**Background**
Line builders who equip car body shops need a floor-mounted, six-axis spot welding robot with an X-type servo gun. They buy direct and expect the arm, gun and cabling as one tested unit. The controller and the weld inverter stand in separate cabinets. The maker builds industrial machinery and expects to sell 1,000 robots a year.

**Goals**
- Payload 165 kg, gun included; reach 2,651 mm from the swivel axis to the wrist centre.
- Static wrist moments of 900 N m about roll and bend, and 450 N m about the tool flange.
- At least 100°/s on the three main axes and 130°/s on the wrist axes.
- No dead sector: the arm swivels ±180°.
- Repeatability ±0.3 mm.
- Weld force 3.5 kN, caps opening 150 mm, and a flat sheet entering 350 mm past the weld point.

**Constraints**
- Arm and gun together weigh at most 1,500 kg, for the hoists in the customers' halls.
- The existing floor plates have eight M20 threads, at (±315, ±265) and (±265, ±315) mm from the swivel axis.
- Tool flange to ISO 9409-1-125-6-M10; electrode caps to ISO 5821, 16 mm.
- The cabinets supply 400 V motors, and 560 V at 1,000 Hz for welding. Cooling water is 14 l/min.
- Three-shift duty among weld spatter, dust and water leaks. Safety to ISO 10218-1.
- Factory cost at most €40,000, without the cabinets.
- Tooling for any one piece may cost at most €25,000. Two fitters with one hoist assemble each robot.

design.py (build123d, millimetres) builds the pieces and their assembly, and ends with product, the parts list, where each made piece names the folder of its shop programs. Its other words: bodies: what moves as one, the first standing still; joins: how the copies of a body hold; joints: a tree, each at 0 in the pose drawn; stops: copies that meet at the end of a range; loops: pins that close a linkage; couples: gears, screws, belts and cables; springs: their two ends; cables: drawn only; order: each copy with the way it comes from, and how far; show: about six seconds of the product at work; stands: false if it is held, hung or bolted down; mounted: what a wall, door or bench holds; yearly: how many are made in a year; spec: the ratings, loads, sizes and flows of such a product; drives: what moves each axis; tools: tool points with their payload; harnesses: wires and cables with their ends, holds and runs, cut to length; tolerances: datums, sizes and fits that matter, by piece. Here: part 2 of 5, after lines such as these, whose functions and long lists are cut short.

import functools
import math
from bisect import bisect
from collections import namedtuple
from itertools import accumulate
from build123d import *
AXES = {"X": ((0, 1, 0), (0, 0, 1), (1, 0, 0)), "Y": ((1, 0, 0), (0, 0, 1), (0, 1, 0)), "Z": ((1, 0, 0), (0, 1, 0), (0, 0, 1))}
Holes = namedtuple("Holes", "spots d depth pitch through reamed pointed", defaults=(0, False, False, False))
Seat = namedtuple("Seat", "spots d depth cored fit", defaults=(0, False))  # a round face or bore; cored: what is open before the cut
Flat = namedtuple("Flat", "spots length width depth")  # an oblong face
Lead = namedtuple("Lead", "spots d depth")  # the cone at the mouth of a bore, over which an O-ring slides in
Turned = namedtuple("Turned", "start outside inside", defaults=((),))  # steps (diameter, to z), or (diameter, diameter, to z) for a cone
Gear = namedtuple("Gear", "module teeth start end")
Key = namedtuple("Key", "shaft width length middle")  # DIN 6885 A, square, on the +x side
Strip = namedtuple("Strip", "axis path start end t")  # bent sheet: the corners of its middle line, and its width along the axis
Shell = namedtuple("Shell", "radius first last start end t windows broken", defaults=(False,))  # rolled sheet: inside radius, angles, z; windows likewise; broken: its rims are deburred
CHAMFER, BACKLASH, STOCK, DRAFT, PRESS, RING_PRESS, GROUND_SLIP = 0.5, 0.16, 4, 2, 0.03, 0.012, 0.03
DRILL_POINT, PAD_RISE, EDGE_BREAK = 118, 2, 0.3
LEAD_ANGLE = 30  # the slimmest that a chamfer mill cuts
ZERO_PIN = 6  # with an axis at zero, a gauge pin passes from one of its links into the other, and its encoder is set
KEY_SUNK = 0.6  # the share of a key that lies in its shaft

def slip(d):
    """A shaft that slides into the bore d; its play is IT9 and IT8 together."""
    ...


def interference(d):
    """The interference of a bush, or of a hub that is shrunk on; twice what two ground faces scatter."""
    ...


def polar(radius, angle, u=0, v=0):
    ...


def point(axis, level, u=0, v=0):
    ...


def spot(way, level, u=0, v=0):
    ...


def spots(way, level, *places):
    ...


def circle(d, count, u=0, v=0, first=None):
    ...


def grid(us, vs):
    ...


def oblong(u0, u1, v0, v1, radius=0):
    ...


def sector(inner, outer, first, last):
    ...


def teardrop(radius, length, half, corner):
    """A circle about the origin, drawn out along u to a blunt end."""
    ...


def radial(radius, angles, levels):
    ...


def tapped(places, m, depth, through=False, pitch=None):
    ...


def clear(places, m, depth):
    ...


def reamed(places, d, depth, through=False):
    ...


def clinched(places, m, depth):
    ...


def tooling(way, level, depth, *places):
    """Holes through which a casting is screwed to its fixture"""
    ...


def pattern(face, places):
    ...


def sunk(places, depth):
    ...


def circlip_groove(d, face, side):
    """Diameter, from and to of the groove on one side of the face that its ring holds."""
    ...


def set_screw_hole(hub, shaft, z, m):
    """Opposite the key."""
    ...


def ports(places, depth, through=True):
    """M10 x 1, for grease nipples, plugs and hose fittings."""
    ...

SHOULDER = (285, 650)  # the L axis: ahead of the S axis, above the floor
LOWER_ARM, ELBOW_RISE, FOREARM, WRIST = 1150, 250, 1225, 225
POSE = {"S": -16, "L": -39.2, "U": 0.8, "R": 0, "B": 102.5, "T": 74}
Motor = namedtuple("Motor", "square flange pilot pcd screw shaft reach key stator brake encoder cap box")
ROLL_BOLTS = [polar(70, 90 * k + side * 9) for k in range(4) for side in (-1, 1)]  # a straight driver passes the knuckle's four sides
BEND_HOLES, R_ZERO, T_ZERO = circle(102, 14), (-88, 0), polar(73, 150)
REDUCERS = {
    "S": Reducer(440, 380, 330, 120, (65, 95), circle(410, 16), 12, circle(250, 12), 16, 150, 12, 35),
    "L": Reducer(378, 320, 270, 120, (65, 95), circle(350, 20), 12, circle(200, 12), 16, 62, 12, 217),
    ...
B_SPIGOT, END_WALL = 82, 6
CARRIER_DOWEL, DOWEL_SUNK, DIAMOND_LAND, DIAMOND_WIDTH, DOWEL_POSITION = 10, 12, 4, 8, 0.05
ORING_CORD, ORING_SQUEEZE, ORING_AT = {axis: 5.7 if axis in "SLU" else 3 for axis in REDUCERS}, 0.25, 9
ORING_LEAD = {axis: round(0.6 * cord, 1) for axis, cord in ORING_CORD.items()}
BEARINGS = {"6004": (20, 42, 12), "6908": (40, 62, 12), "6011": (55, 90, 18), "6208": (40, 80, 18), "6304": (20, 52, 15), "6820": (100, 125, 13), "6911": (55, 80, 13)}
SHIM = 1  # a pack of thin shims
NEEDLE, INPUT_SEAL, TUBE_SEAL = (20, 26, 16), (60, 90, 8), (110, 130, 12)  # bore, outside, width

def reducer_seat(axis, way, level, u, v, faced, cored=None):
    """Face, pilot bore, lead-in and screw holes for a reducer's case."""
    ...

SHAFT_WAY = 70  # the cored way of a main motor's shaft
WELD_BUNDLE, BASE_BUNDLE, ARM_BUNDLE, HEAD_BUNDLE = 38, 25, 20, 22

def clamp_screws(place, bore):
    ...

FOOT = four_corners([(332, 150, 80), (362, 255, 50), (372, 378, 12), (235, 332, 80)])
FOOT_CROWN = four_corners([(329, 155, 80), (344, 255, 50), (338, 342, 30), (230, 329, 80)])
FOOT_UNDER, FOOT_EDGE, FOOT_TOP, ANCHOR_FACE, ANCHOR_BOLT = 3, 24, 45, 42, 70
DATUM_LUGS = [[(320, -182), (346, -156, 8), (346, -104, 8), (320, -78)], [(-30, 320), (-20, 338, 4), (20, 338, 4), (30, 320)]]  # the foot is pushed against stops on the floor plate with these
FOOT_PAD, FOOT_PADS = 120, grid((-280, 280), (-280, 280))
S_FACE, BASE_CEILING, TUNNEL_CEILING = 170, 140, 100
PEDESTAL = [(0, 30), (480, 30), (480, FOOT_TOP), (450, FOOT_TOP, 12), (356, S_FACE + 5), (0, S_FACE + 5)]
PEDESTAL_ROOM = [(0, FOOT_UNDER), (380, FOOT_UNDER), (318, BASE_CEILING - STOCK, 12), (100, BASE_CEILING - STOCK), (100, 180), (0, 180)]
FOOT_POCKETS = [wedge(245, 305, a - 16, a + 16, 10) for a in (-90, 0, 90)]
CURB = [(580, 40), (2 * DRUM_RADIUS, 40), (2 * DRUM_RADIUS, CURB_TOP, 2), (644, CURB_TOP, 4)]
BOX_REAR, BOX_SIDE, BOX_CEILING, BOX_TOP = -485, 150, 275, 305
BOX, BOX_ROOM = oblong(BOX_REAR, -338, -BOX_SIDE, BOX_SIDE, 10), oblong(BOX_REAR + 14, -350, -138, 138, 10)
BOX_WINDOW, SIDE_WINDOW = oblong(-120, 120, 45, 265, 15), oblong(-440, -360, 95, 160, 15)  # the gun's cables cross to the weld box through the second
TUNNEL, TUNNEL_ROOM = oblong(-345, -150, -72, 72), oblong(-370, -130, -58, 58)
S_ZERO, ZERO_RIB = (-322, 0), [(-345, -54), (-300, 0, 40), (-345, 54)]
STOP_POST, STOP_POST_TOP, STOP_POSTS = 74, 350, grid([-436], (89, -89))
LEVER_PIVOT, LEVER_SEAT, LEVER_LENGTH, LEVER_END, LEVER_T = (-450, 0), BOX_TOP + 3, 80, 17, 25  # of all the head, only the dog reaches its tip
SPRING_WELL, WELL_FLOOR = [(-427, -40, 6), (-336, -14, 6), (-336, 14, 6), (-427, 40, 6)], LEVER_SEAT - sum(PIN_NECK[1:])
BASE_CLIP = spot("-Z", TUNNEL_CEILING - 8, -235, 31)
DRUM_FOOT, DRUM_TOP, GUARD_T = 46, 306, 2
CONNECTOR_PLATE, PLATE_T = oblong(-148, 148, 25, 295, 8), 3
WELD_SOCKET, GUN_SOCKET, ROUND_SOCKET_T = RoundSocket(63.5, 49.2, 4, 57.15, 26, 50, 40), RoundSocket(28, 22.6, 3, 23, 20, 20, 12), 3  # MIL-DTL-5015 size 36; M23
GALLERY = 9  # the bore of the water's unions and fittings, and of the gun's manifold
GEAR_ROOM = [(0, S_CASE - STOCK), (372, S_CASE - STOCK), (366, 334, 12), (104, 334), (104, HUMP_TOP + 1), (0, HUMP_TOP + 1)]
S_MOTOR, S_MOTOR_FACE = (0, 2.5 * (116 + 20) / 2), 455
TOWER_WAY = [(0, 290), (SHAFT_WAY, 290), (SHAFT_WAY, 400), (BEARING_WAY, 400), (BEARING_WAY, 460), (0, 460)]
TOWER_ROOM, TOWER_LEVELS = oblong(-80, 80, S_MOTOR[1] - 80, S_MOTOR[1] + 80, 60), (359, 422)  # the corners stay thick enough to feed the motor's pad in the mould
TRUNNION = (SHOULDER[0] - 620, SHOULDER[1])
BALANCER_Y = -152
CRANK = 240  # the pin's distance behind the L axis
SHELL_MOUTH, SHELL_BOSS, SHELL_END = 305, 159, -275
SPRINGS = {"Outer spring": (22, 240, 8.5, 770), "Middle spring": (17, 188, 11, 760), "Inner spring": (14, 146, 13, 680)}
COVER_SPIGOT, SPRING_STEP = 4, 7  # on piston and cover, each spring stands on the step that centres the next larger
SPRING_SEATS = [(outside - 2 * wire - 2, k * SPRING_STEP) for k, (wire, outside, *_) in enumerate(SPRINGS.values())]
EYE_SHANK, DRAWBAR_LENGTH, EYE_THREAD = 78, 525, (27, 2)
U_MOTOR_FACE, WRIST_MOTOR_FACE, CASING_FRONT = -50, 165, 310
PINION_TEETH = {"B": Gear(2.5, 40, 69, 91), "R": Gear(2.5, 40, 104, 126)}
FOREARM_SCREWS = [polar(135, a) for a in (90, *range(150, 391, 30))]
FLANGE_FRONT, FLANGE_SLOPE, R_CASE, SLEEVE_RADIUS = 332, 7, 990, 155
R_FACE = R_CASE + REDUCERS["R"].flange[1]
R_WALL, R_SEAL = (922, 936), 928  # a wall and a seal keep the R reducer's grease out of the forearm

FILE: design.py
FOREARM_ROOM = [(0, 290), (80, 290), (80, 340), (130, 340, 8), (120, 440), (116, 880, 10), (150, 900, 10), (150, R_WALL[0], 6), (SHAFT_WAY, R_WALL[0]), (SHAFT_WAY, R_WALL[1]), (150, R_WALL[1], 4),
                (150, 1000), (0, 1000)]
R_DRAIN, DRAIN_SUNK = spot("-X", -88, 0, 946), 7  # its plug seals on a spot face, sunk so that the cable rail passes over it
SLEEVE_SCREWS = radial(SLEEVE_RADIUS, range(0, 360, 60), [321])
FOREARM_CLIP = Rot(0, 0, 120) * Pos(SLEEVE_RADIUS, 0, FLANGE_FRONT + 2) * Rot(0, FLANGE_SLOPE, 0) * Pos(-60, 0, 0) * Rot(0, 0, -90)
R_BEARING = 313
FOREARM_GROOVE = circlip_groove(90, R_BEARING, -1)
FOREARM_CUTS = [Seat(spots("-Z", 300), 240, 4, 80), Seat(spots("-Z", 304), 90, 27, 80, True), clear(spots("-Z", CASING_FRONT, *FOREARM_SCREWS), 12, 22),
                *reducer_seat("R", "+Z", R_CASE, 0, 0, 210), Seat(spots("+Z", R_SEAL + 10), INPUT_SEAL[1], 10, SHAFT_WAY, True), Seat(sunk([R_DRAIN], -DRAIN_SUNK), 22, DRAIN_SUNK)]
FOREARM_JIG = [tapped(SLEEVE_SCREWS, 6, 13), tapped([FOREARM_CLIP], 6, 11), ports([R_DRAIN], 14)]
SLEEVE_END = 690
SLEEVES = {"left": Shell(SLEEVE_RADIUS, -89.7, 89.7, 312, SLEEVE_END, GUARD_T, [(12, 86, 334, 395)], True), "right": Shell(SLEEVE_RADIUS, 90.3, 269.7, 312, SLEEVE_END, GUARD_T, [], True)}
BAND_SCREWS = radial(SLEEVE_RADIUS + GUARD_T, (-80, 0, 80, 100, 170, 190, 260), [SLEEVE_END - 20])
SLEEVE_CUTS = {side: [clear(sunk([s for s in SLEEVE_SCREWS if s.position.X * sign > 0], -GUARD_T), 6, 3), clinched([s for s in BAND_SCREWS if s.position.X * sign > 0], 4, 2.5)]
               for side, sign in (("left", 1), ("right", -1))}
SLEEVE_BAND = Shell(SLEEVE_RADIUS + GUARD_T, -178, 178, SLEEVE_END - 40, SLEEVE_END, 3, [], True)
SLEEVE_BAND_CUTS = [clear(sunk(BAND_SCREWS, -3), 4, 4)]
LUG_FOOT, LUG_T = SLEEVE_RADIUS + GUARD_T, 15  # pairs of lugs draw the two seams together
SLEEVE_LUG = [*sector(LUG_FOOT, LUG_FOOT, 0, 5)[3:], (LUG_FOOT + 15, 0), (LUG_FOOT + 15, polar(LUG_FOOT, 5)[1], 2)]
SLEEVE_LUG_CUTS = [clear(spots("+Y", SLEEVE_LUG[-1][1], (LUG_FOOT + 7.5, 0)), 6, SLEEVE_LUG[-1][1])]
SLEEVE_SEAMS = [Pos(0, 0, z) * Rot(0, 0, angle) for angle in (90, -90) for z in (480, 600)]

# Three shafts, one inside the other
B_WHEEL_AT, R_WHEEL_AT, B_BEARING = 235, 270, FOREARM - 100
# The R shaft drives its reducer through a spline that runs in the reducer's grease, and a ground pilot centres it there.
R_SEAL_TRACK = (R_SEAL - 6, R_SEAL + INPUT_SEAL[2] + 6)  # hardened, so that the lip wears no groove
R_SPLINE, SPLINE_PLAY = Gear(1, 56, 966, 990), 0.04
R_RUNOUT, R_PILOT = (53, 950, R_SPLINE.start), (52, 1006)
R_SHAFT = Turned(286, [(55, 331), (62, 915), (INPUT_SEAL[0], 945), (INPUT_SEAL[0], 57.9, R_RUNOUT[1]), (57.9, R_SPLINE.end), (R_PILOT[0] - GROUND_SLIP, R_PILOT[1])], [(46, R_PILOT[1])])
B_SHAFT = Turned(251, [(40, 290), (42, B_BEARING - 10), (40, FOREARM - 60), (35 + PRESS, FOREARM - 37)], [(24, FOREARM - 53), (NEEDLE[1], FOREARM - 37)])
T_SHAFT = Turned(212, [(20, FOREARM - 34), (15 + PRESS, FOREARM - 15.5)])
# The 6208 in the wrist locates the B shaft, and the 6004 in the B wheel locates the T shaft; both shafts are steel, and grow alike.
# Shims go from one side of these two bearings to the other until the mitre gears mesh. Circlips, each by its size, the face that it holds and its side:
B_SHAFT_RINGS = [(40, B_BEARING - SHIM, -1), (40, B_BEARING + BEARINGS["6208"][2] + SHIM, 1), (40, R_WHEEL_AT + BEARINGS["6908"][2], 1)]
T_SHAFT_RINGS = [(20, B_WHEEL_AT - SHIM, -1), (20, B_WHEEL_AT + BEARINGS["6004"][2] + SHIM, 1), (15, FOREARM - 18.7, 1)]
B_SHAFT_GROOVES, T_SHAFT_GROOVES = ([circlip_groove(*ring) for ring in listed] for listed in (B_SHAFT_RINGS, T_SHAFT_RINGS))
# A bush halves the T shaft's span; it and the B shaft then whirl at over 7,000 rpm, and run at 4,000 at most.
STEADY_BUSH = Turned(698, [(23.8, 723)], [(20.06, 723)])
STEADY_LOCK = set_screw_hole(42, STEADY_BUSH.outside[0][0], 710, 4)
SHAFT_KEYS = {"R": [Key(55, 5, 16, 297)], "B": [Key(40, 5, 16, 260), Key(35, 5, 16, FOREARM - 49)], "T": [Key(20, 6, 16, 221), Key(15, 5, 14, FOREARM - 26)]}
R_INPUT = Turned(R_FACE - 80, [(69.9, R_FACE - 70), (75.9, R_FACE - 60), (69.9, R_PILOT[1] + 2)], [(54.2, R_SPLINE.end), (59, R_SPLINE.end + 3), (R_PILOT[0], R_PILOT[1] + 2)])
R_WHEEL = Turned(0, [(205, 20), (67, 43)], [(62, 14), (55 - interference(55), 43)])
B_WHEEL, B_WHEEL_GROOVE = Turned(-6, [(56, 0), (205, 20), (58, 33)], [(42, 12), (34, B_SHAFT.start - B_WHEEL_AT), (40 - interference(40), 33)]), circlip_groove(42, 0, -1)
PINIONS = {axis: Turned(13, [(42, teeth.start), (105, teeth.end)], [(22 + GROUND_SLIP, 45), (9, 60), (15, teeth.end)]) for axis, teeth in PINION_TEETH.items()}
COUPLING, COUPLING_LOCK = Turned(7, [(49, 63)], [(22 + GROUND_SLIP, 31), (36, 47), (20 + GROUND_SLIP, 63)]), set_screw_hole(49, 20, 55, 6)
BELLOWS = [(38, z, z + 2) for z in range(32, 46, 4)]

# ---------------------------------------------------------------- Wrist; both origins lie at the wrist centre
WRIST_ROOT, KNUCKLE = R_FACE - FOREARM, 62
WRIST_NECK = [(0, WRIST_ROOT - 4), (172, WRIST_ROOT - 4), (172, WRIST_ROOT + 20, 3), (118, WRIST_ROOT + 22, 8), (104, -115, 40), (104, -20), (0, -20)]
KNUCKLE_BODY = oblong(0, 2 * KNUCKLE, -KNUCKLE - STOCK, KNUCKLE + STOCK)
NECK_ROOM, KNUCKLE_ROOM = [(0, -230), (83, -230), (83, WRIST_ROOT + 71), (74, WRIST_ROOT + 74), (74, 0), (0, 0)], [(0, -100), (76, -100), (76, 38, 6), (58, 38), (58, 100), (0, 100)]
RAIL_FACE, RAIL_BOSS, RAIL_SCREWS = 98, oblong(-157, -133, 40, 98 + STOCK, 4), grid([-145], (-11, 11))
ROLL_BOLT_FACE = (124, 180, WRIST_ROOT + 19, WRIST_ROOT + 27)  # diameters and levels of the cut under the screws' heads
STUB_SCREWS = circle(84, 6)
NECK_GROOVE, R_GREASE, B_ZERO = circlip_groove(80, B_BEARING - FOREARM, -1), spot("+Z", 59, -146), (-96, 0)
ZERO_LUG = oblong(WRIST_ROOT - 2, WRIST_ROOT + 17, R_ZERO[0] - 9, -70, 4)
PIN_HOLES = {axis: pattern(face, REDUCERS[axis].dowels) for axis, face in (("R", spot("-X", WRIST_ROOT)), ("B", spot("-Y", -KNUCKLE)), ("T", spot("-Z", 0)))}  # T's are in the tool flange
WRIST_BASE_CUTS = [
    Seat(spots("-X", WRIST_ROOT - 4), REDUCERS["R"].face, 4, 74, True), Seat(spots("-X", WRIST_ROOT + 70), 80, 33, 74, True),
    clear(spots("-X", WRIST_ROOT, *ROLL_BOLTS), 8, 23), Holes(spots("+X", RAIL_BOSS[1][0], *ROLL_BOLTS[:2]), 14, 25, through=True),  # the second let two screws and their driver through
    reamed(PIN_HOLES["R"] + PIN_HOLES["B"], CARRIER_DOWEL, DOWEL_SUNK + 1),
    reamed(spots("+Y", 52, B_ZERO), ZERO_PIN, 6), reamed(spots("+X", ZERO_LUG[1][0], R_ZERO), ZERO_PIN, 19, True), ports([R_GREASE], 19),
    Seat(spots("-Y", -KNUCKLE - STOCK), 132, STOCK, 76), Seat(spots("-Y", -KNUCKLE), B_SPIGOT, 6, 76, True), tapped(spots("-Y", -KNUCKLE, *REDUCERS["B"].out_bolts), 8, 16),
    Seat(spots("+Y", KNUCKLE + STOCK), 132, STOCK, 58), Seat(spots("+Y", KNUCKLE), 66, 25, 58, True), tapped(spots("+Y", KNUCKLE, *STUB_SCREWS), 6, 12),
    Seat(spots("+Y", RAIL_FACE + STOCK, (-145, 0)), 56, STOCK), tapped(spots("+Y", RAIL_FACE, *RAIL_SCREWS), 8, 16)]
RAIL, RAIL_T = [(-134, -26, 5), (-134, 26, 5), (-200, 26, 20), (-270, 42, 20), (-526, 42, 6), (-526, -42, 6), (-270, -42, 20), (-200, -26, 20)], 6
RAIL_CLAMPS = spots("+Y", RAIL_T, (-508, 0), (-312, 0))
RAIL_CUTS = [clear(spots("+Y", RAIL_T, *RAIL_SCREWS), 8, RAIL_T), tapped([s for c in RAIL_CLAMPS for s in clamp_screws(c, WELD_BUNDLE)], 6, RAIL_T, True)]

CHEEK_IN, CHEEK_LEFT, POCKET_FLOOR, IDLER, STUB_BEARING = 66, 110, 82, 100, 69
B_CASE = -KNUCKLE - REDUCERS["B"].flange[0]
TOOL_FLANGE_T, TOOL_RECESS, TOOL_WEB = 25, 8, 7
T_FACE = WRIST - TOOL_FLANGE_T
T_CASE = T_FACE - REDUCERS["T"].flange[1]
RIGHT_CHEEK = teardrop(113, 160, 42, 30)
LEFT_CHEEK, CHEEK_LUG = teardrop(88, 170, 66, 45), [(-142, 0, 14), (-68, -46), (-68, 46)]
SNOUT = [(0, 66), (160, 66), (160, T_CASE + STOCK), (0, T_CASE + STOCK)]
THROAT = [(-150, -140), (146, -140), (66, -2, 6), (66, 2, 6), (146, 140), (-150, 140)]  # the room in which the neck swings
GEAR_COVER, GEAR_COVER_T = teardrop(84, 166, 62, 45), 6
GEAR_COVER_SCREWS = [(-73, 0), *grid([-20], (-71, 71)), *grid([60], (-64, 64)), *grid([141], (-48, 48))]
BEVEL_ROOM, IDLER_BOSS = (56, 3, 29), (64, CHEEK_IN + 1, -2)  # the idler's mitre gear comes in through the snout, and is drawn up onto its shaft
WRIST_BODY_CUTS = [
    Seat(spots("-Y", B_CASE - STOCK), 226, STOCK, 168), Seat(spots("-Y", B_CASE), REDUCERS["B"].pilot, 29, 168, True), Lead(spots("-Y", B_CASE), REDUCERS["B"].pilot, ORING_LEAD["B"]),
    tapped(spots("-Y", B_CASE, *REDUCERS["B"].case_bolts), 8, 15),
    Flat(spots("+Y", CHEEK_LEFT + STOCK, (40, 0)), 270, 190, STOCK), Seat(spots("+Y", CHEEK_LEFT), 119, CHEEK_LEFT - CHEEK_IN + 1, 114),
    Seat(spots("+Y", CHEEK_LEFT), 125, CHEEK_LEFT - STUB_BEARING + 0.5, 119, True),
    Seat(spots("+Y", CHEEK_LEFT, (IDLER, 0)), 110, CHEEK_LEFT - POCKET_FLOOR - STOCK, 94), Seat(spots("+Y", POCKET_FLOOR + STOCK, (IDLER, 0)), 110, STOCK, 36),
    Seat(spots("+Y", POCKET_FLOOR, (IDLER, 0)), 48, 107), Seat(spots("+Y", POCKET_FLOOR, (IDLER, 0)), 52, 41, 48, True),
    *reducer_seat("T", "+X", T_CASE, 0, 0, 170), Seat(spots("+X", T_CASE - 40), 60, T_CASE - 40 - IDLER)]
WRIST_BODY_TOOLING = [tooling("+Y", CHEEK_LEFT - 10, 28, (-118, -7), (-118, 7))]
WRIST_BODY_JIG = [tapped(spots("+Y", CHEEK_LEFT, *GEAR_COVER_SCREWS), 6, 12), reamed(spots("+Y", CHEEK_LEFT - 10, B_ZERO), ZERO_PIN, 28, True)]
GEAR_COVER_GREASE = spots("+Y", GEAR_COVER_T, (-25, 30), (80, -30))
STIRRUP_SCREWS = grid([131], (-28, 28))
GEAR_COVER_CUTS = [clear(spots("+Y", GEAR_COVER_T, *GEAR_COVER_SCREWS), 6, GEAR_COVER_T), ports(GEAR_COVER_GREASE, GEAR_COVER_T), tapped(spots("+Y", GEAR_COVER_T, *STIRRUP_SCREWS), 6, GEAR_COVER_T, True)]
B_COVER = Turned(0, [(222, 18), (186, 180, 34)], [(180, 26), (0, 34)])
B_COVER_GREASE = spots("+Z", 34, (55, 0), (-55, 0))
B_COVER_CUTS = [Seat(spots("+Z", 18, *REDUCERS["B"].case_bolts), 14, 8), clear(spots("+Z", 10, *REDUCERS["B"].case_bolts), 8, 10), ports(B_COVER_GREASE, 8)]
Bevel = namedtuple("Bevel", "module teeth face hub back key dish")  # mitre gears, with the cones' apex at the origin
# At their drives' peaks the flanks bear 890 and 860 MPa, and the roots 170, before load factors. The T pair runs inside the dished fronts of the B pair.
B_BEVEL, T_BEVEL = Bevel(3, 22, 10.5, 52, 60, SHAFT_KEYS["B"][1], 7), Bevel(2.5, 20, 11, 33, 34, SHAFT_KEYS["T"][1], 0)
BEVEL_LOCKS = {gear: set_screw_hole(d, gear.key.shaft, z, m) for gear, d, z, m in ((B_BEVEL, B_BEVEL.hub, 51, 6), (T_BEVEL, 44, 30.5, 4))}
B_INPUT, B_INPUT_KEY, T_INPUT = Turned(35, [(35 + PRESS, 60), (39.9, 127)]), Key(35, 5, 16, 49), Turned(18, [(15 + PRESS, 34), (21.9, 45), (27.9, 55), (21.9, 90)])
CROSS_BEARINGS = (41, 56)
STUB_AXLE = Turned(38, [(slip(66), KNUCKLE), (100, 82), (107, 85)], [(48, CROSS_BEARINGS[0]), (52, 85)])
STUB_AXLE_CUTS = [Seat(spots("+Z", 85, *STUB_SCREWS), 11, 12), clear(spots("+Z", 73, *STUB_SCREWS), 6, 11)]
CROSS_SHAFT = Turned(18, [(15 + PRESS, 34), (26, CROSS_BEARINGS[0]), (20, 106)])
CROSS_KEYS = [Key(15, 5, 14, 26), Key(20, 5, 16, 90)]
CROSS_GEAR, CROSS_TEETH = Turned(71, [(30, 86), (104, 102)], [(20 - PRESS, 102)]), Gear(2, 50, 86, 102)
CROSS_SHAFT_GROOVE, CROSS_SEAT_GROOVE = circlip_groove(20, CROSS_TEETH.end, 1), circlip_groove(52, CROSS_GEAR.start, 1)
TOOL_SCREWS, TOOL_DOWEL = circle(125, 6, first=0), polar(62.5, 30)  # ISO 9409-1-125-6-M10
# A plug in the flange's middle shuts the T reducer's bore, and lets the old grease out when the wrist is greased; its head lies under the floor of the recess
DRAIN_WELL, DRAIN_WALL = 20, (2, 12)
T_DRAIN = spot("+Z", DRAIN_WALL[1])
TOOL_FLANGE = Turned(-4, [(160, TOOL_FLANGE_T)], [(REDUCERS["T"].face, 0), (DRAIN_WELL, DRAIN_WALL[0]), (9, DRAIN_WALL[1]), (DRAIN_WELL, TOOL_FLANGE_T - TOOL_RECESS), (80, TOOL_FLANGE_T)])
TOOL_FLANGE_TOOLING = [tooling("+Z", TOOL_FLANGE_T, TOOL_FLANGE_T - TOOL_FLANGE.start, *circle(140, 2, first=90))]
TOOL_FLANGE_CUTS = [Seat(spots("+Z", TOOL_FLANGE_T - TOOL_RECESS, *REDUCERS["T"].out_bolts), 18, TOOL_FLANGE_T - TOOL_RECESS - TOOL_WEB), clear(spots("+Z", TOOL_WEB, *REDUCERS["T"].out_bolts), 10, TOOL_WEB),
                    tapped(spots("+Z", TOOL_FLANGE_T, *TOOL_SCREWS), 10, 16), Holes(spots("+Z", TOOL_FLANGE_T, TOOL_DOWEL), 10, 10, reamed=True), ports([T_DRAIN], DRAIN_WALL[1] - DRAIN_WALL[0]),
                    reamed(PIN_HOLES["T"], CARRIER_DOWEL, DOWEL_SUNK + 0.5), reamed(spots("+Z", TOOL_FLANGE_T, T_ZERO), ZERO_PIN, TOOL_FLANGE_T - TOOL_FLANGE.start, True)]

SHIELD_Y, SHIELD_T, STIRRUP_T = 236, 4, 5
SHIELD = [(155, 68, 5), (-12, 50, 12), (-55, 16, 12), (-55, -86, 12), (-3, -116, 12), (155, -116, 5)]
SHIELD_SCREWS = grid((120, 142), (52, -100))
SHIELD_CUTS = [clear(spots("+Y", SHIELD_T, *SHIELD_SCREWS), 5, SHIELD_T)]
STIRRUP_FOOT = CHEEK_LEFT + GEAR_COVER_T
STIRRUP_IN, STIRRUP_OUT = STIRRUP_FOOT + STIRRUP_T / 2, SHIELD_Y - STIRRUP_T / 2
STIRRUP = Strip("X", [(STIRRUP_OUT, 42), (STIRRUP_OUT, 67), (STIRRUP_IN, 67), (STIRRUP_IN, -115), (STIRRUP_OUT, -115), (STIRRUP_OUT, -90)], 110, 152, STIRRUP_T)
STIRRUP_CLAMP = spot("+Z", -112.5, 131, 176)
STIRRUP_CUTS = [clear(spots("+Y", STIRRUP_FOOT + STIRRUP_T, *STIRRUP_SCREWS), 6, STIRRUP_T), Holes(spots("+Y", STIRRUP_FOOT + STIRRUP_T, *GEAR_COVER_SCREWS[-2:]), 11, STIRRUP_T, through=True),
                tapped(spots("+Y", SHIELD_Y, *SHIELD_SCREWS), 5, STIRRUP_T, True), clinched(clamp_screws(STIRRUP_CLAMP, WELD_BUNDLE), 6, STIRRUP_T)]

# ---------------------------------------------------------------- Gun; x runs from the tool face, and the arms point to -z
SPACER_FLANGE = Turned(-6, [(slip(80), 0), (200, 26)], [(50, 26)])
POSTS, POST, POST_SUNK, POST_END, GUN_CAP_T = grid([0], (-72, 72)), 50, 3, 126, 34
SPACER_CUTS = [Seat(spots("+Z", 26, *TOOL_SCREWS), 18, 12), clear(spots("+Z", 14, *TOOL_SCREWS), 10, 14), Seat(spots("-Z", 0, *POSTS), 26, 17), clear(spots("-Z", 17, *POSTS), 16, 9 - POST_SUNK),
               Holes(spots("-Z", 0, TOOL_DOWEL), 10, 12, reamed=True), Seat(spots("+Z", 26, *POSTS), POST, POST_SUNK, 0, True), clear(spots("+Z", 26, T_ZERO), ZERO_PIN, 26)]
SPACER_TOOLING = [tooling("+Z", 26, 26, *circle(174, 2, first=0))]
SPACER_POST = Turned(26 - POST_SUNK, [(slip(POST), 28), (slip(POST), POST, 28 + CHAMFER), (POST, POST_END - 2 - CHAMFER), (POST, slip(POST), POST_END - 2), (slip(POST), POST_END + POST_SUNK)])
SPACER_POST_CUTS = [tapped(spots("-Z", SPACER_POST.start), 16, 33), tapped(spots("+Z", POST_END + POST_SUNK), 16, 33)]
GUN_INSIDE, SIDE_T = 75, 15
GUN_CAP, GUN_CAP_SCREWS = oblong(-GUN_INSIDE, GUN_INSIDE, -100, 100, 6), grid([POST_END + 19], (-45, 0, 45))
CAP_DOWELS = grid([POST_END + 17], (-66, 66))  # they take the gun's moment off the screws
GUN_CLAMP = spot("-X", POST_END)
GUN_CAP_CUTS = [clear(spots("+X", POST_END + GUN_CAP_T, *POSTS), 16, GUN_CAP_T - POST_SUNK), Seat(spots("-X", POST_END, *POSTS), POST, POST_SUNK, 0, True), tapped(clamp_screws(GUN_CLAMP, WELD_BUNDLE), 6, 14),
                *[cut for way, side in (("+Y", 1), ("-Y", -1)) for cut in (tapped(spots(way, side * GUN_INSIDE, *GUN_CAP_SCREWS), 10, 23), reamed(spots(way, side * GUN_INSIDE, *CAP_DOWELS), 12, 16))]]
SIDE_PLATE = [(POST_END, 92, 6), (POST_END, -78, 6), (323, -145, 60), (500, -158, 25), (548, -240, 20), (568, -312, 10), (688, -316, 10), (684, 115, 8), (525, 125, 8), (515, 10, 25), (300, 72, 60)]
PIVOT, ROD_PIN, ACTUATOR_PIVOT = (440, -105), (270, -150), (270, 15)
GUN_OPEN, GUN_WIDE = 2.3, 16
ACTUATOR_BUSH = (22, 25, SIDE_T)
BLOCK_SCREWS, TRANSFORMER_SCREWS = grid((598, 662), (-209, -275)), grid((555, 655), (-20, 90))
BLOCK_DOWELS = grid([630], (-204, -292))  # they take the weld force's moment off the screws
GUN_CLIP = spot("-Y", 0, 200, 30) * Rot(0, 0, 50)
SIDE_MOUNT, SPARE_HOLES = (258, -15), grid((335, 360), [-85]) + grid((605, 635), [-65])  # for mounting the gun by its side; for hose brackets
SIDE_PLATE_CUTS = [clear(spots("-Y", 0, *GUN_CAP_SCREWS, *TRANSFORMER_SCREWS), 10, SIDE_T), clear(spots("-Y", 0, *BLOCK_SCREWS), 12, SIDE_T),
                   reamed(spots("-Y", 0, *BLOCK_DOWELS, *CAP_DOWELS), 12, SIDE_T, True), reamed(spots("-Y", 0, ACTUATOR_PIVOT), ACTUATOR_BUSH[1], SIDE_T, True),
                   reamed(spots("-Y", 0, PIVOT), 24, SIDE_T, True), tapped([GUN_CLIP], 6, SIDE_T, True),
                   tapped(spots("-Y", 0, *circle(125, 6, *SIDE_MOUNT, 0)[1:]), 10, SIDE_T, True), tapped(spots("-Y", 0, *circle(80, 6, *SIDE_MOUNT)[2:], *SPARE_HOLES), 8, SIDE_T, True)]
WELD_PLANE, ARM_SPREAD, THROAT_Z, HOLDER_Z, GUN_ARM = 530, 147, -771, -508, 40
TAIL_IN, TAIL_OUT, TAIL_SIDE, TAIL_END, HOLDER_STOCK = 46, 24, 41, 300, 2
TAIL_SCREWS, PINCH_SCREWS = grid((-14, 14), (182, 228)), grid([-42], (30, 80))
# The busbar and the shunt each lie on a milled face, under two screws of their own with conical washers
CONTACT_SCREWS, SHUNT_PAD, SHUNT_SCREWS = grid((-14, 14), [278]), spot("+Y", TAIL_SIDE, 31, 205), grid([0], (-12, 12))
SHUNT_END, SHUNT_WIDTH = (28, 52), 26

HOLDER_BARREL = [(0, -2), (62, -2), (66, 22, 10), (76, 34, 10), (76, 110, 8), (0, 112)]
HOLDER_EAR = oblong(-58, -20, 12, 98, 14)
HOLDER_TAIL = [(10, 50), (TAIL_IN + STOCK, 62, 10), (TAIL_IN + STOCK, TAIL_END, 4), (14, TAIL_END, 4), (-20, 190, 20), (-20, 100)]
HOLDER_CHANNEL = (56, 106, TAIL_END + 20, 10)  # between the tail's ribs: width, from, to, corner radius
ARM_KEY, KEY_SCREW = spots("+Y", GUN_ARM / 2, (0, 60)), Turned(-5, [(6.9, 0), (10, 20)])  # a dog point in a hole sets each arm's reach and turn
# A plate under each holder, a pad over it and a sleeve round each of its screws part both poles from the gun's frame and the robot
INSULATOR, INSULATOR_T, SCREW_SLEEVE = oblong(-TAIL_SIDE, TAIL_SIDE, 120, TAIL_END + 3, 3), 3, Turned(0, [(11.8, 30)], [(10.2, 30)])
INSULATING_PAD, PRESSURE_PLATE, PRESSURE_T = oblong(-27.5, 27.5, 163, 247, 3), oblong(-26, 26, 166, 244, 3), 6
INSULATOR_CUTS, TAIL_BED = [clear(spots("+X", INSULATOR_T, *TAIL_SCREWS), 10, INSULATOR_T)], TAIL_IN + INSULATOR_T
PAD_FACE, PRESSURE_FACE = TAIL_OUT - INSULATOR_T, TAIL_OUT - INSULATOR_T - PRESSURE_T
TAIL_HOLES, PAD_HOLES, PRESSURE_HOLES = (Holes(spots("+X", face, *TAIL_SCREWS), 12, face - back, through=True) for face, back in ((TAIL_IN, TAIL_OUT), (TAIL_OUT, PAD_FACE), (PAD_FACE, PRESSURE_FACE)))
HOLDER_CUTS = [Seat(spots("-Z", -HOLDER_STOCK), 70, HOLDER_STOCK), Seat(spots("-Z", 0), GUN_ARM, 116, 32, True), Flat(spots("+X", TAIL_IN + STOCK, (0, 180)), 92, 250, STOCK),
               *[Flat([spot(way, side * (TAIL_SIDE + HOLDER_STOCK), 14, 175) * Rot(0, 0, 90)], 254, 74, HOLDER_STOCK) for way, side in (("+Y", 1), ("-Y", -1))],
               TAIL_HOLES, tapped(spots("+X", TAIL_IN, *CONTACT_SCREWS), 10, TAIL_IN - TAIL_OUT, True), tapped(sunk(ARM_KEY, GUN_ARM / 2 - TAIL_SIDE), 10, TAIL_SIDE - GUN_ARM / 2 + 1, True),
               Seat(spots("+Y", 24, *PINCH_SCREWS), 18, 4), Holes(spots("+Y", 20, *PINCH_SCREWS), 11, 19, through=True),
               tapped(spots("+Y", -1, *PINCH_SCREWS), 10, 23, True), tapped(pattern(SHUNT_PAD, SHUNT_SCREWS), 10, 19)]
HOLDER_SLIT, HOLDER_SLIT_END = 2, -15
FIXED_X, MOVING_X = WELD_PLANE + ARM_SPREAD, WELD_PLANE - ARM_SPREAD
ARM_BLOCK, BLOCK_FRONT = oblong(506, 688, -350, -186), -350
GUARD, GUARD_SCREWS = oblong(-125, 125, -70, 70, 5), grid((-52, 52), (-10, 16))
GUARD_CUTS = [clear(spots("+Z", PLATE_T, *GUARD_SCREWS), 6, PLATE_T)]
ARM_BLOCK_CUTS = [Flat(spots("-X", 506, (0, -251)), 150, 150, 66), Flat([spot("+X", 688, 0, -268) * Rot(0, 0, 90)], 170, 2 * TAIL_SIDE + 4, 688 - FIXED_X + TAIL_BED),  # room for the shunt; the fixed holder's channel
                  *[tapped(spots(way, side * GUN_INSIDE, *BLOCK_SCREWS), 12, 23) for way, side in (("+Y", 1), ("-Y", -1))],
                  *[Holes(spots(way, side * GUN_INSIDE, *BLOCK_DOWELS), 12, 16, reamed=True, pointed=True) for way, side in (("+Y", 1), ("-Y", -1))],
                  tapped(spots("+X", FIXED_X - TAIL_BED, *[(u, v + HOLDER_Z) for u, v in TAIL_SCREWS]), 10, 26), tapped(spots("-Z", BLOCK_FRONT, *[(WELD_PLANE + v, u) for u, v in GUARD_SCREWS]), 6, 12)]
ROCKER, ROCKER_T = [(MOVING_X + TAIL_BED, -385, 3), (455, -385, 10), (455, -342, 20), (496, -310, 20), (496, -62, 40), (400, -62, 60), (242, -124, 26), (242, -182, 26), (MOVING_X + TAIL_BED, -190, 14)], 50
ROCKER_CUTS = [Seat(spots("+Y", ROCKER_T / 2, PIVOT), 40, ROCKER_T, 0, True), Holes(spots("+Y", ROCKER_T / 2, ROD_PIN), 23, ROCKER_T, through=True, reamed=True),
               tapped(spots("-X", MOVING_X + TAIL_BED, *[(u, v + HOLDER_Z) for u, v in TAIL_SCREWS]), 10, 26)]
PIVOT_END = GUN_INSIDE + SIDE_T - 1
PIVOT_PIN = Turned(-PIVOT_END, [(slip(24), -GUN_INSIDE), (slip(30), GUN_INSIDE), (slip(24), PIVOT_END)])
PIVOT_PIN_CUTS = [tapped(spots("-Z", -PIVOT_END), 12, 23), tapped(spots("+Z", PIVOT_END), 12, 23)]
PIVOT_BUSH = Turned(1, [(40 + interference(40), ROCKER_T / 2), (50, GUN_INSIDE - 0.2)], [(30, GUN_INSIDE - 0.2)])
PIN_BUSH = (20, 23, ROCKER_T)
ARM_TAIL, WATERWAY, ARM_BEND, ARM_LEG = 128, 12, 60, 78
SHANK_THREAD, SHANK_STUB, SHANK_BORE = (20, 1.5), 11, 8  # a shank screws in until its shoulder, which carries the current, bears
CAP_LENGTH, CAP_MOUTH, CAP_SOCKET, CAP_TAPER = 20, 12, 10, 0.1  # caps: ISO 5821, 16 across
CAP_GRIP, CAP_GAP = 8, 3  # a cap wedges on its taper, and stands off the shank's shoulder
ARM_REACH = HOLDER_Z - THROAT_Z
MOVING_ARM = Turned(-ARM_REACH - 20, [(32, GUN_ARM, -ARM_REACH - 16), (GUN_ARM, ARM_TAIL)], [(WATERWAY, ARM_TAIL)])
SHANK_SEATS = {"Long shank": spot("+X", GUN_ARM / 2 - 4, 0, -ARM_REACH), "Short shank": spot("+X", ARM_LEG, 0, -ARM_REACH)}
SHANK_HOLES = {name: tapped([seat], SHANK_THREAD[0], SHANK_STUB + 2.5, pitch=SHANK_THREAD[1]) for name, seat in SHANK_SEATS.items()}
MOVING_ARM_CUTS = [Seat(sunk([SHANK_SEATS["Long shank"]], -4), 30, 4), SHANK_HOLES["Long shank"]]
ARM_SOCKET = Holes(spots("+Z", ARM_TAIL), WATERWAY + 1, 13, reamed=True)
ARM_PLUG = spots("-Z", MOVING_ARM.start)  # closes the tube's end
ARM_KEY_HOLE = Holes(ARM_KEY, 7, 6, pointed=True)
MOVING_ARM_JIG = [ARM_SOCKET, ARM_KEY_HOLE, tapped(ARM_PLUG, 14, 11, pitch=1.5)]
FIXED_ARM_CUTS = [ARM_SOCKET, ARM_KEY_HOLE, SHANK_HOLES["Short shank"]]
SHANK_ROOTS = {"Long shank": (29, 24), "Short shank": (39, 32)}  # across the shoulder, and across the spanner's flats
SHANKS = {name: Turned(-SHANK_STUB, [(SHANK_THREAD[0], -2 * SHANK_THREAD[1]), (17.8, 0), (root, 16, rim - CAP_GAP),
                                     (CAP_MOUTH + PRESS + CAP_TAPER * CAP_GAP, CAP_MOUTH + PRESS - CAP_TAPER * CAP_GRIP, rim + CAP_GRIP)], [(SHANK_BORE, rim + CAP_GRIP)])
          for name, (root, _) in SHANK_ROOTS.items() for rim in [round(ARM_SPREAD - CAP_LENGTH - SHANK_SEATS[name].position.X)]}
SHANK_FLATS = {name: [Flat([spot("+Y", root / 2, 0, 10), spot("-Y", -root / 2, 0, 10)], root, 21, (root - flats) / 2)] for name, (root, flats) in SHANK_ROOTS.items()}
# The feed tube follows the fixed arm's bend; in the moving arm, two straight tubes meet in an elbow that the arm's plug backs
FEED_TUBE, FEED_BORE, FEED_TAIL, FEED_TIP = 5, 4, ARM_TAIL + 26, ARM_SPREAD - 14
WATER_ELBOW, ELBOW_IN, ELBOW_OUT = Turned(-11.4, [(WATERWAY - 0.3, 9)]), spot("+Z", 9, -2.5), spot("+X", 3.5)
ELBOW_SOCKETS = [Holes([at], FEED_TUBE - 0.1, depth) for at, depth in ((ELBOW_IN, 6), (ELBOW_OUT, 4))]
WATER_ELBOW_CUTS = [Flat(spots("+X", 6, (0, -1.5)), 12, 24, 2.5), Flat(spots("+X", 3.5, (0, 14)), 12, 20, 2.5),  # the water comes back over the flats
                    *ELBOW_SOCKETS, Holes([ELBOW_IN], FEED_BORE, 11, pointed=True), Holes([ELBOW_OUT], FEED_BORE, 6, pointed=True)]
WATER_HEAD = Turned(-12, [(slip(ARM_SOCKET.d), 0), (34, 26)], [(9, 26)])  # feeds the inner tube at its end, and drains the arm at its side
WATER_HEAD_CUTS = [ports(spots("+Z", 26), 8), Seat(spots("-X", -17, (0, 10)), 16, 2), ports(spots("-X", -15, (0, 10)), 13)]
TRANSFORMER, TRANSFORMER_FRONT, TRANSFORMER_BACK = oblong(530, 680, -GUN_INSIDE, GUN_INSIDE, 8), -60, 235
TERMINAL_SIDE = 28
SHUNT_TAB, BUSBAR_SCREWS = spot("+Y", TERMINAL_SIDE, 560, -88) * Rot(0, 0, 90), grid((-14, 14), [-88])
BUSBAR, BUSBAR_T = oblong(-26, 26, HOLDER_Z + 256, -70, 4), 10
BUSBAR_CUTS = [clear(spots("+X", BUSBAR_T, *BUSBAR_SCREWS, *[(u, v + HOLDER_Z) for u, v in CONTACT_SCREWS]), 10, BUSBAR_T)]
MANIFOLD, MANIFOLD_T, MANIFOLD_SCREWS = oblong(8, 74, 0, 110, 4), 28, grid([41], (20, 90))
MANIFOLD_INLETS, MANIFOLD_FRONT, MANIFOLD_UNDER = spots("+Z", 110, (14, 22), (14, 60)), spots("-Z", 0, (14, 22), (14, 60)), spots("+X", MANIFOLD_T, (22, 45), (60, 45))
MANIFOLD_CUTS = [clear(spots("+X", MANIFOLD_T, *MANIFOLD_SCREWS), 6, MANIFOLD_T), ports(MANIFOLD_UNDER, 12), Holes(MANIFOLD_INLETS, GALLERY, 56, through=True), tapped(MANIFOLD_INLETS, 16, 12, pitch=1.5),
                 Holes(MANIFOLD_FRONT, GALLERY, 56, through=True), ports(MANIFOLD_FRONT, 9)]
TRANSFORMER_PORTS, PORT_RING = grid((22, 60), [75]), (8, 2)  # each gallery also opens into the transformer, through an O-ring
MANIFOLD_CUTS += [Seat(spots("-X", 0, *TRANSFORMER_PORTS), 12, (1 - ORING_SQUEEZE) * PORT_RING[1]), Holes(spots("-X", 0, *TRANSFORMER_PORTS), 4.2, 12, through=True)]  # these meter its share
ACTUATOR = Motor(104, 0, 0, 0, 0, 36, 0, None, 190, 260, 290, 80, 225)  # from its trunnions backward
CLEVIS_HOLES = [Holes(spots("+Y", 40), 20, 70), tapped(spots("+Y", -30), 16, 15, True)]
CLEVIS_PIN = Turned(-84, [(16, -70), (slip(20), 0), (30, 12)])
TRANSFORMER_SOCKET, PLUG_THREAD = spot("+Z", TRANSFORMER_BACK + WELD_SOCKET.height, 600, -20), (WELD_SOCKET.barrel, 25.4 / 16, -16)  # 2 1/4 inch, 16 turns
WELD_PLUG = Turned(PLUG_THREAD[2], [(63, 6), (52, 40), (52, 36, 55)], [(WELD_SOCKET.barrel, 0), (0, 55)])
TRANSFORMER_HOLES = [*[tapped(spots(way, side * GUN_INSIDE, *TRANSFORMER_SCREWS), 10, 22) for way, side in (("+Y", 1), ("-Y", -1))], tapped(pattern(SHUNT_TAB, SHUNT_SCREWS), 10, 19),
                     tapped(spots("+X", FIXED_X - TAIL_OUT, *BUSBAR_SCREWS), 10, 21), tapped(spots("+X", 680, *MANIFOLD_SCREWS), 6, 14), Holes(spots("+X", 680, *TRANSFORMER_PORTS), 6, 20)]
FITTINGS = {"Hose fitting": Turned(-6, [(10, 0), (13, 18)], [(5, 18)]), "Supply fitting": Turned(-9, [(16, 0), (20, 28)], [(GALLERY, 28)])}

# ---------------------------------------------------------------- Where the links stand
BASE = Pos(0, 0, ANCHOR_BOLT - ANCHOR_FACE) * Rot(0, 0, 180 - POSE["S"])
TURRET = BASE * Rot(0, 0, POSE["S"])
LOWER = TURRET * Pos(SHOULDER[0], 0, SHOULDER[1]) * Rot(0, POSE["L"], 0)
UPPER = LOWER * Pos(0, 0, LOWER_ARM) * Rot(0, -POSE["U"], 0)
TUBE = UPPER * spot("+X", 0, 0, ELBOW_RISE)
ROLL = UPPER * Pos(FOREARM, 0, ELBOW_RISE) * Rot(POSE["R"], 0, 0)
BEND = ROLL * Rot(0, POSE["B"], 0)
GUN = BEND * Pos(WRIST, 0, 0) * Rot(POSE["T"], 0, 0)

CRANK_AT = Vector(*polar(CRANK, 180 - POSE["L"], *SHOULDER)) - Vector(*TRUNNION)
BALANCER = TURRET * Pos(TRUNNION[0], BALANCER_Y, TRUNNION[1]) * Rot(0, -math.degrees(math.atan2(CRANK_AT.Y, CRANK_AT.X)), 0)
PISTON_AT = CRANK_AT.length - EYE_SHANK - DRAWBAR_LENGTH
SPRING_SPANS = {name: (PISTON_AT + rise, SHELL_MOUTH - COVER_SPIGOT - rise) for name, (_, rise) in zip(SPRINGS, SPRING_SEATS)}

OPENED = Pos(PIVOT[0], 0, PIVOT[1]) * Rot(0, GUN_OPEN, 0) * Pos(-PIVOT[0], 0, -PIVOT[1])
JAW = GUN * OPENED
HOLDERS = [GUN * Pos(FIXED_X, 0, HOLDER_Z) * Rot(0, 0, 180), JAW * Pos(MOVING_X, 0, HOLDER_Z)]
ROD_SPAN = (OPENED * Pos(point("Y", 0, *ROD_PIN))).position - point("Y", 0, *ACTUATOR_PIVOT)
DRIVE = GUN * Plane(point("Y", 0, *ACTUATOR_PIVOT), Vector(0, 1, 0).cross(ROD_SPAN), ROD_SPAN).location
CLEVIS = DRIVE * Pos(0, 0, ROD_SPAN.length)


# ---------------------------------------------------------------- Features
def edges_of(corners):
    """The outline as (start, middle or None, end): arcs and lines."""
    points, arcs = [Vector(*c[:2]) for c in corners], []
    for k, here in enumerate(points):
        radius = corners[k][2] if len(corners[k]) > 2 else 0
        back, on = (points[k - 1] - here).normalized(), (points[(k + 1) % len(points)] - here).normalized()
        half = math.radians(back.get_angle(on)) / 2
        reach = radius / math.tan(half)
        arcs.append((here + back * reach, here + (back + on).normalized() * (radius / math.sin(half) - radius) if radius else None, here + on * reach))
    edges = []
    for arc, following in zip(arcs, arcs[1:] + arcs[:1]):
        edges += [arc] * (arc[1] is not None) + [(arc[2], None, following[0])] * ((arc[2] - following[0]).length > 1e-6)
    return edges


def sketch(corners, plane):
    with BuildSketch(plane) as drawn:
        with BuildLine():
            for start, middle, end in edges_of(corners):
                Line(start, end) if middle is None else ThreePointArc(start, middle, end)
        make_face()
    return drawn.sketch


def across(axis, level):
    u, v, _ = map(Vector, AXES[axis])
    return Plane(point(axis, level), u, u.cross(v))


def inset(corners, by, least=2):
    """The outline moved inward."""
    points = [Vector(*c[:2]) for c in corners]
    turn = math.copysign(1, sum(a.cross(b).Z for a, b in zip(points, points[1:] + points[:1])))
    normals = [Vector(0, 0, turn).cross(b - a).normalized() for a, b in zip(points, points[1:] + points[:1])]
    moved = [p + (normals[k - 1] + normals[k]) * (by / (1 + normals[k - 1].dot(normals[k]))) for k, p in enumerate(points)]
    radii = [c[2:] and c[2] and max(c[2] - by * math.copysign(1, turn * normals[k - 1].cross(normals[k]).Z), least) for k, c in enumerate(corners)]
    return [(p.X, p.Y, radius or 0) for p, radius in zip(moved, radii)]


def slab(axis, corners, start, end, draft=0, edge=0, mode=Mode.ADD):
    """The outline drawn out along the axis; it narrows by the draft, and its far edge is rounded."""
    with BuildPart() as solid:
        if draft:
            loft([sketch(corners, across(axis, start)), sketch(inset(corners, abs(end - start) * math.tan(math.radians(draft)), edge + 2), across(axis, end))], ruled=True)
        else:
            extrude(sketch(corners, across(axis, start)), abs(end - start), dir=point(axis, end - start).normalized())
        if edge:
            fillet(solid.faces().sort_by(getattr(Axis, axis))[-1 if end > start else 0].edges(), edge)
    add(solid.part, mode=mode)


def spun(axis, profile, u=0, v=0, mode=Mode.ADD):
    """A profile of (diameter, level) or (diameter, level, radius), revolved about the axis."""
    side, _, along = map(Vector, AXES[axis])
    centre = point(axis, 0, u, v)
    revolve(sketch([(c[0] / 2, *c[1:]) for c in profile], Plane(centre, side, side.cross(along))), Axis(centre, along), mode=mode)


def rod(axis, d, start, end, u=0, v=0, mode=Mode.ADD):
    spun(axis, oblong(0, d, start, end), u, v, mode)


def boss(d, root, face):
    """The profile of a cast boss, with its draft."""
    return [(0, root), (d + 2 * abs(face - root) * math.tan(math.radians(DRAFT)), root), (d, face, 2), (0, face)]


def contour(start, steps, side):
    """(diameter, z) along the steps of an outside (side 1) or a bore (side -1), with a lead-in chamfer on each edge."""
    points, levels = [], [start, *(step[-1] for step in steps)]
    for k, step in enumerate(steps):
        for d, z, way, other in ((step[0], levels[k], 1, steps[k - 1][-2] if k else None), (step[-2], levels[k + 1], -1, steps[k + 1][0] if k + 1 < len(steps) else None)):
            proud = (side > 0 or d >= 12) and len(step) == 2 and (other is None or side * (d - other) > 3 * CHAMFER)
            points += [(d - 2 * side * CHAMFER, z), (d, z + way * CHAMFER)][::way] if proud else [(d, z)]
    return [p for k, p in enumerate(points) if not k or p != points[k - 1]]


def turned(shape, grooves=(), recesses=()):
    bore = shape.inside or [(0, shape.outside[-1][-1])]
    inside = contour(shape.start, bore, -1)
    inside = inside[:-1] + [(0, inside[-1][1])] if not bore[-1][0] else inside
    spun("Z", contour(shape.start, shape.outside, 1) + inside[::-1])
    for d, start, end in grooves:
        spun("Z", oblong(d, 2 * d, start, end), mode=Mode.SUBTRACT)
    for recess in recesses:
        rod("Z", *recess, mode=Mode.SUBTRACT)


def bush(bore, outside, width):
    return Turned(0, [(outside, width)], [(bore, width)])


def cutter(cut):
    """What a flat, lead-in, seat or hole takes away. A blind thread has its tap drill's hole three pitches deeper."""
    if isinstance(cut, Flat):
        return Solid.make_box(cut.length, cut.width, cut.depth, Plane((-cut.length / 2, -cut.width / 2, -cut.depth)))
    flare = cut.depth * math.tan(math.radians(LEAD_ANGLE)) if isinstance(cut, Lead) else 0
    profile = [(0, 0), (cut.d / 2 + flare, 0), (cut.d / 2, -cut.depth)]
    if isinstance(cut, Holes) and cut.pitch and not cut.through:
        profile += [((cut.d - cut.pitch) / 2, -cut.depth - deeper) for deeper in (0, 3 * cut.pitch)]
    tip = cut.d / 2 / math.tan(math.radians(DRILL_POINT / 2)) if isinstance(cut, Holes) and cut.pointed else 0
    return Solid.revolve(sketch([*profile, (0, profile[-1][1] - tip)], Plane.XZ).face(), 360, Axis.Z)


def machine(cuts):
    add([place * shape for cut in cuts for shape in [cutter(cut)] for place in cut.spots], mode=Mode.SUBTRACT)


def flank(module, teeth, count=6):
    """(radius, half angle of the tooth) from root to tip of a 20 degree involute."""
    pitch, pressure = module * teeth / 2, math.radians(20)
    base, root, tip = pitch * math.cos(pressure), pitch - 1.25 * module, pitch + 1.05 * module
    half = (math.pi * module / 2 - BACKLASH) / (2 * pitch) + math.tan(pressure) - pressure
    radii = [root + (tip - root) * k / (count - 1) for k in range(count)]
    return [(r, math.degrees(half - math.tan(a) + a)) for r in radii for a in [math.acos(min(base / r, 1))]]


def cut_teeth(gear):
    """A tooth stands on +x."""
    sides = [[polar(r, side * (180 / gear.teeth - a)) for r, a in flank(gear.module, gear.teeth)] for side in (-1, 1)]
    with BuildSketch(Plane.XY.offset(gear.start)) as gap:
        with BuildLine():
            for side in sides:
                Spline(*side)
            Line(sides[0][0], sides[1][0])
            Polyline(sides[0][-1], (gear.module * (gear.teeth / 2 + 2), 0), sides[1][-1])
        make_face()
    extrude([gap.face().rotate(Axis.Z, (k + 0.5) * 360 / gear.teeth).moved(Pos(0, 0, gear.start)) for k in range(gear.teeth)], gear.end - gear.start, dir=(0, 0, 1), mode=Mode.SUBTRACT)


def key_floor(key):
    return key.shaft / 2 - KEY_SUNK * key.width


def key_outline(key):
    return oblong(-key.width / 2, key.width / 2, key.middle - key.length / 2, key.middle + key.length / 2, key.width / 2)


def key_shape(key, mode=Mode.ADD):
    slab("X", key_outline(key), key_floor(key), key_floor(key) + key.width, mode=mode)


def keyway_top(key):
    return key_floor(key) + key.width + 0.2


def keyway_end(key):
    return key.middle + key.length / 2 + 0.5


def keyway(key, start, end):
    slab("Z", oblong(0, keyway_top(key), -key.width / 2, key.width / 2), start, end, mode=Mode.SUBTRACT)


def bent(strip):
    """Every bend has one thickness as its inside radius."""
    path, sides = [Vector(*p) for p in strip.path], []
    ways = [(b - a).normalized() for a, b in zip(path, path[1:])]
    for side in (1, -1):
        for here, before, after in list(zip(path, ways[:1] + ways, ways + ways[-1:]))[::side]:
            corner = here + Vector(0, 0, side).cross(before + after) * (strip.t / 2 / (1 + before.dot(after)))
            turn = side * before.cross(after).Z
            sides.append((corner.X, corner.Y, 0 if abs(turn) < 1e-6 else strip.t if turn > 0 else 2 * strip.t))
    slab(strip.axis, sides, strip.start, strip.end)


def rolled(shell):
    for (first, last, start, end), over, mode in [(shell[1:5], 0, Mode.ADD), *((window, 1, Mode.SUBTRACT) for window in shell.windows)]:
        revolve(sketch(oblong(shell.radius - over, shell.radius + shell.t + over, start, end), Plane.XZ.rotated((0, 0, first))), Axis.Z, last - first, mode=mode)


def cross_section(x, y0, y1, z0, z1, n, mid):
    """The outline across X: y0 to y1 wide at height mid, z0 to z1 high; n (above, below) says how full it is. Both halves lean in by the draft."""
    y, half, edges = (y0 + y1) / 2, (y1 - y0) / 2, []
    for high, power in zip((z1 - mid, z0 - mid), n):
        lean = math.tan(math.radians(DRAFT)) * abs(high)
        turns = [k * math.pi / 400 for k in range(401)]
        rise = [abs(math.sin(t)) ** (2 / power) if 0 < k < 400 else 0 for k, t in enumerate(turns)]
        fine = [Vector(x, y + (half - lean * r) * math.copysign(abs(math.cos(t)) ** (2 / power), math.cos(t)), mid + high * r) for t, r in zip(turns, rise)]
        run = [0, *accumulate((b - a).length for a, b in zip(fine, fine[1:]))]
        marks = [(bisect(run, s := run[-1] * k / 12) - 1, s) for k in range(1, 12)]
        points = [fine[0], *(fine[i] + (fine[i + 1] - fine[i]) * ((s - run[i]) / (run[i + 1] - run[i])) for i, s in marks), fine[-1]]
        ways = [Vector(0, -lean, way * high).normalized() * (run[-1] / 12) for way in (1, -1)]
        edges.append(Edge.make_spline(points, ways, parameters=list(range(13)), scale=False))
    return Wire(edges)


def even(rows, count):
    """Rows at even steps, on curves that pass through the given ones and never overshoot them."""
    flat = [(*r[:5], *(r[5] if isinstance(r[5], tuple) else (r[5], r[5])), r[6]) for r in rows]
    steps = [b[0] - a[0] for a, b in zip(flat, flat[1:])]
    rates = [[(v - u) / h for u, v in zip(a, b)] for a, b, h in zip(flat, flat[1:], steps)]
    slopes = [rates[0], *([2 * p * q / (p + q) if p * q > 0 else 0 for p, q in zip(a, b)] for a, b in zip(rates, rates[1:])), rates[-1]]
    out = []
    for i in range(count):
        s, k = i * sum(steps) / (count - 1), 0
        while k < len(steps) - 1 and s > steps[k]:
            s, k = s - steps[k], k + 1
        t, h = s / steps[k], steps[k]
        r = [(1 + 2 * t) * (1 - t) ** 2 * a + t * (1 - t) ** 2 * h * p + t * t * (3 - 2 * t) * b + t * t * (t - 1) * h * q for a, b, p, q in zip(flat[k], flat[k + 1], slopes[k], slopes[k + 1])]
        out.append((*r[:5], (r[5], r[6]), r[7]))
    return out


def flowing(rows, count, wall=0, at=Plane.XY):
    """A smooth solid along X through rows (x, y0, y1, z0, z1, n, mid); with wall, the room inside it."""
    rows = [(r[0], r[1] + wall, r[2] - wall, r[3] + wall, r[4] - wall, *r[5:]) for r in rows]
    return Solid.make_loft([at * cross_section(*row) for row in even(rows, count)])


# ---------------------------------------------------------------- Castings, as they leave the foundry
ALONG_ARM = Plane((0, 0, 0), (0, 0, 1), (0, 1, 0))


@functools.cache
def base_room():
    with BuildPart() as room:
        spun("Z", PEDESTAL_ROOM)
        slab("Z", TUNNEL_ROOM, FOOT_UNDER, TUNNEL_CEILING, DRAFT, 8)
        slab("Z", BOX_ROOM, FOOT_UNDER, BOX_CEILING, edge=8)
        slab("X", BOX_WINDOW, BOX_REAR - 10, BOX_REAR + 20)
        slab("Y", SIDE_WINDOW, BOX_SIDE - 20, BOX_SIDE + 10)
        spun("Z", boss(24, TUNNEL_CEILING + 1, BASE_CLIP.position.Z), BASE_CLIP.position.X, BASE_CLIP.position.Y, Mode.SUBTRACT)
    return room.part


@functools.cache
def base_body():
    with BuildPart() as body:
        slab("Z", FOOT, FOOT_EDGE, FOOT_UNDER, DRAFT)
        loft([body.faces().sort_by(Axis.Z)[-1], sketch(FOOT_CROWN, across("Z", FOOT_TOP)).face()], ruled=True)
        for lug, end in grid(DATUM_LUGS, (FOOT_UNDER, ANCHOR_FACE)):
            slab("Z", lug, FOOT_EDGE, end, DRAFT)
        spun("Z", PEDESTAL)
        spun("Z", CURB)
        slab("Z", TUNNEL, FOOT_EDGE, TUNNEL_CEILING + 12, DRAFT, 14)
        slab("Z", BOX, FOOT_UNDER, BOX_TOP, edge=6)
        slab("Z", oblong(-345, -320, -BOX_SIDE + 12, BOX_SIDE - 12), FOOT_UNDER, FOOT_TOP - 1)
        slab("Z", ZERO_RIB, TUNNEL_CEILING + 6, BOX_TOP - 8)
        for post in STOP_POSTS:
            spun("Z", [(0, BOX_CEILING), (STOP_POST, BOX_CEILING), (STOP_POST, STOP_POST_TOP, 8), (0, STOP_POST_TOP)], *post)
        spun("Z", boss(2 * LEVER_END + 8, BOX_TOP - 8, LEVER_SEAT + STOCK), *LEVER_PIVOT)
        slab("Z", SPRING_WELL, BOX_TOP, WELL_FLOOR, DRAFT, 2, Mode.SUBTRACT)
        for pocket in FOOT_POCKETS:
            slab("Z", pocket, FOOT_UNDER, FOOT_EDGE, 2 * DRAFT, 6, Mode.SUBTRACT)
        for pad in FOOT_PADS:
            spun("Z", boss(FOOT_PAD, FOOT_UNDER, -STOCK), *pad)
    return body.part


@functools.cache
def head_room():
    with BuildPart() as room:
        spun("Z", GEAR_ROOM)
        spun("Z", TOWER_WAY, *S_MOTOR)
        for level in TOWER_LEVELS:
            slab("Z", TOWER_ROOM, sum(TOWER_LEVELS) / 2, level, edge=10)
    return room.part
